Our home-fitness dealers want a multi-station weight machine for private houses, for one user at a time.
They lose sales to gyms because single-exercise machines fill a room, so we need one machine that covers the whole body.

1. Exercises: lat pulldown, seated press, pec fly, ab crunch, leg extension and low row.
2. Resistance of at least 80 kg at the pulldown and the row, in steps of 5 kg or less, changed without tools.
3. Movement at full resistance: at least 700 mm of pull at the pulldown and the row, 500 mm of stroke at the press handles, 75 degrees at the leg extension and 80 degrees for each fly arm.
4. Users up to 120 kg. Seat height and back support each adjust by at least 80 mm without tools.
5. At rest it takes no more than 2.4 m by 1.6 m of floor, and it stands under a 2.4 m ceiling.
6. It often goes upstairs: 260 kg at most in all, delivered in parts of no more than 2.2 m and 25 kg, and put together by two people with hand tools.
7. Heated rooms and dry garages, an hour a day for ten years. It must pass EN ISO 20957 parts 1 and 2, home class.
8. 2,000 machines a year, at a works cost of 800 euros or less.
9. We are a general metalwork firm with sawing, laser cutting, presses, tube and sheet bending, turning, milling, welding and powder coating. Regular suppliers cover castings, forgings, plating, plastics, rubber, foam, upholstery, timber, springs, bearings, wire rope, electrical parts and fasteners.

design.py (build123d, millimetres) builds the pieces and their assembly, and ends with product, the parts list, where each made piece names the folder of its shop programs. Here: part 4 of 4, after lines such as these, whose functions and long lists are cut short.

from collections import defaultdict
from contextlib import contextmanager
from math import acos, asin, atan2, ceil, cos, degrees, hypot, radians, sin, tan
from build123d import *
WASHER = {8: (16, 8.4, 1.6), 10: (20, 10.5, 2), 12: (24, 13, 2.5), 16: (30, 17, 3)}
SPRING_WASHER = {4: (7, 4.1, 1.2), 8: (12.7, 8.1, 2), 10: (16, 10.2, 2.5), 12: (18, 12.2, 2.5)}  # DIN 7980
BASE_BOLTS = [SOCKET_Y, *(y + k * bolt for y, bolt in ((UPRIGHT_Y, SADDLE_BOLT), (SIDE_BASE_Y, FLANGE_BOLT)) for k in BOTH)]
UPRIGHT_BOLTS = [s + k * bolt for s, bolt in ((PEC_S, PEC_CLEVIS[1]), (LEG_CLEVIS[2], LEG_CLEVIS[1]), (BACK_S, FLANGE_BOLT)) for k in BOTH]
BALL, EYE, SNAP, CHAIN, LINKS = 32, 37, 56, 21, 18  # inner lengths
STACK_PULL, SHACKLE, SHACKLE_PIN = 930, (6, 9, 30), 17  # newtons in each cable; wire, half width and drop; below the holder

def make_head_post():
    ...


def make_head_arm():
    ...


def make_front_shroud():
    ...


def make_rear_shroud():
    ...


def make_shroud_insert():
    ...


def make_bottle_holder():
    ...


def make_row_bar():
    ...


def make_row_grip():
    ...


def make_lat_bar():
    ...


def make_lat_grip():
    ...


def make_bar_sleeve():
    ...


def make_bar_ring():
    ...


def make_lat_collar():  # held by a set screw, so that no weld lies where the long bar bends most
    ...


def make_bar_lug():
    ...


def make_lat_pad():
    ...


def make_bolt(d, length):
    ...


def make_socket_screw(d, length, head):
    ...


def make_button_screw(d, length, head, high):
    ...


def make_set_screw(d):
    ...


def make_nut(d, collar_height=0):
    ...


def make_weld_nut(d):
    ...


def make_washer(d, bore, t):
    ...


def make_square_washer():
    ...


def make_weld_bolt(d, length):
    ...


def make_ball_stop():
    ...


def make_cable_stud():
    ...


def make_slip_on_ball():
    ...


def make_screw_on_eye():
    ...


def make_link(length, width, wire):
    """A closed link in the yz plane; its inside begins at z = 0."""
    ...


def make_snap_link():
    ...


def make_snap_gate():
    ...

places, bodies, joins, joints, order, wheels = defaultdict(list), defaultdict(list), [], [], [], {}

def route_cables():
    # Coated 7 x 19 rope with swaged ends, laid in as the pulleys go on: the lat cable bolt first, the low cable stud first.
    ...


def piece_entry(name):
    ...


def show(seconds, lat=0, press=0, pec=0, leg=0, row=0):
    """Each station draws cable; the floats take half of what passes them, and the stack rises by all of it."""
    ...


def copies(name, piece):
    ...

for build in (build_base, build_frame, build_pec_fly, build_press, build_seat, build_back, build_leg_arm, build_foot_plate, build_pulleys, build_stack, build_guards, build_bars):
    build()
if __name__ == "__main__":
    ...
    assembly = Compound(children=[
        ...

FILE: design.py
        *copies("Head post", make_head_post()),  # Head post
        *copies("Head arm", make_head_arm()),  # Head arm
        *copies("Front shroud", make_front_shroud()),  # Front shroud
        *copies("Shroud insert", make_shroud_insert()),  # Shroud insert
        *copies("Bottle holder", make_bottle_holder()),  # Bottle holder
        *copies("Rear shroud", make_rear_shroud()),  # Rear shroud
        *copies("Lat bar", make_lat_bar()),  # Lat bar
        *copies("Lat collar", make_lat_collar()),  # Lat collar
        *copies("Bar ring", make_bar_ring()),  # Bar ring
        *copies("Bar sleeve", make_bar_sleeve()),  # Bar sleeve
        *copies("Bar lug", make_bar_lug()),  # Bar lug
        *copies("Lat grip", make_lat_grip()),  # Lat grip
        *copies("Snap link", make_snap_link()),  # Snap link
        *copies("Ball stop", make_ball_stop()),  # Ball stop
        *copies("Screw-on eye", make_screw_on_eye()),  # Screw-on eye
        *copies("Slip-on ball", make_slip_on_ball()),  # Slip-on ball
        *copies("Cable stud", make_cable_stud()),  # Cable stud
        *copies("Snap gate", make_snap_gate()),  # Snap gate
        *copies("Lat pad", make_lat_pad()),  # Lat pad
        *copies("Row bar", make_row_bar()),  # Row bar
        *copies("Row grip", make_row_grip()),  # Row grip
        *copies("Chain link", make_link(CHAIN, 8, 5)),  # Chain link
        *copies("Bolt M10x190", make_bolt(10, 190)),  # Bolt M10x190
        *copies("Bolt M10x20", make_bolt(10, 20)),  # Bolt M10x20
        *copies("Bolt M10x30", make_bolt(10, 30)),  # Bolt M10x30
        *copies("Bolt M10x50", make_bolt(10, 50)),  # Bolt M10x50
        *copies("Bolt M10x60", make_bolt(10, 60)),  # Bolt M10x60
        *copies("Bolt M10x70", make_bolt(10, 70)),  # Bolt M10x70
        *copies("Bolt M10x80", make_bolt(10, 80)),  # Bolt M10x80
        *copies("Bolt M12x110", make_bolt(12, 110)),  # Bolt M12x110
        *copies("Bolt M12x130", make_bolt(12, 130)),  # Bolt M12x130
        *copies("Bolt M12x20", make_bolt(12, 20)),  # Bolt M12x20
        *copies("Bolt M12x80", make_bolt(12, 80)),  # Bolt M12x80
        *copies("Bolt M12x85", make_bolt(12, 85)),  # Bolt M12x85
        *copies("Bolt M12x90", make_bolt(12, 90)),  # Bolt M12x90
        *copies("Bolt M8x40", make_bolt(8, 40)),  # Bolt M8x40
        *copies("Button screw M10x16", make_button_screw(10, 16, 17.5, 5.5)),  # Button screw M10x16
        *copies("Button screw M10x20", make_button_screw(10, 20, 17.5, 5.5)),  # Button screw M10x20
        *copies("Button screw M8x16", make_button_screw(8, 16, 14, 4.4)),  # Button screw M8x16
        *copies("Large washer M12", make_washer(37, 13, 3)),  # Large washer M12
        *copies("Lock nut M10", make_nut(10, 3)),  # Lock nut M10
        *copies("Lock nut M12", make_nut(12, 3.6)),  # Lock nut M12
        *copies("Lock nut M4", make_nut(4, 1.8)),  # Lock nut M4
        *copies("Nut M10", make_nut(10)),  # Nut M10
        *copies("Nut M12", make_nut(12)),  # Nut M12
        *copies("Pan screw M4x10", make_button_screw(4, 10, 8, 3.1)),  # Pan screw M4x10
        *copies("Set screw M5", make_set_screw(5)),  # Set screw M5
        *copies("Set screw M8", make_set_screw(8)),  # Set screw M8
        *copies("Socket screw M10x55", make_socket_screw(10, 55, 16)),  # Socket screw M10x55
        *copies("Socket screw M10x20", make_socket_screw(10, 20, 16)),  # Socket screw M10x20
        *copies("Spring washer M10", make_washer(*SPRING_WASHER[10])),  # Spring washer M10
        *copies("Spring washer M12", make_washer(*SPRING_WASHER[12])),  # Spring washer M12
        *copies("Spring washer M4", make_washer(*SPRING_WASHER[4])),  # Spring washer M4
        *copies("Spring washer M8", make_washer(*SPRING_WASHER[8])),  # Spring washer M8
        *copies("Square washer M10", make_square_washer()),  # Square washer M10
        *copies("Washer M10", make_washer(*WASHER[10])),  # Washer M10
        *copies("Washer M12", make_washer(*WASHER[12])),  # Washer M12
        *copies("Washer M16", make_washer(*WASHER[16])),  # Washer M16
        *copies("Washer M8", make_washer(*WASHER[8])),  # Washer M8
        *copies("Weld bolt M12x80", make_weld_bolt(12, 80)),  # Weld bolt M12x80
        *copies("Weld nut M10", make_weld_nut(10)),  # Weld nut M10
        *copies("Weld nut M12", make_weld_nut(12)),  # Weld nut M12
        *copies("Weld nut M16", make_weld_nut(16)),  # Weld nut M16
    ])
    product = {
        "name": "Single-stack home gym",
        "yearly": 2000,
        "pieces": {name: piece_entry(name) for name in places},
        "bodies": bodies,
        "joins": joins,
        "cables": route_cables(),
        "joints": joints,
        "show": [show(1, lat=550), show(0.7), show(0.7, press=30), show(0.5), show(0.7, pec=90), show(0.5), show(0.7, leg=60), show(0.5), show(0.5, row=400), show(0.4)],
        "carries": [{"on": ["Seat cover-1"], "newtons": 1350}, {"on": ["Back cover-1"], "newtons": 900, "way": [0, 1, 0]}],
        "seat": "Seat cover-1",
        "spec": {"size": [2180, 1365, 2106], "grams": 232000, "loads": [
            {"on": "Top beam-1", "newtons": STACK_PULL, "way": [0, 0, -1], "at": tuple(wheels["front"][1].position)},
            {"on": "Head arm-1", "newtons": 2 * STACK_PULL, "way": [0, 0, -1], "at": tuple(wheels["head"][1].position)},
            {"joint": "press", "newtons": 750}]},
        "order": order,
    }
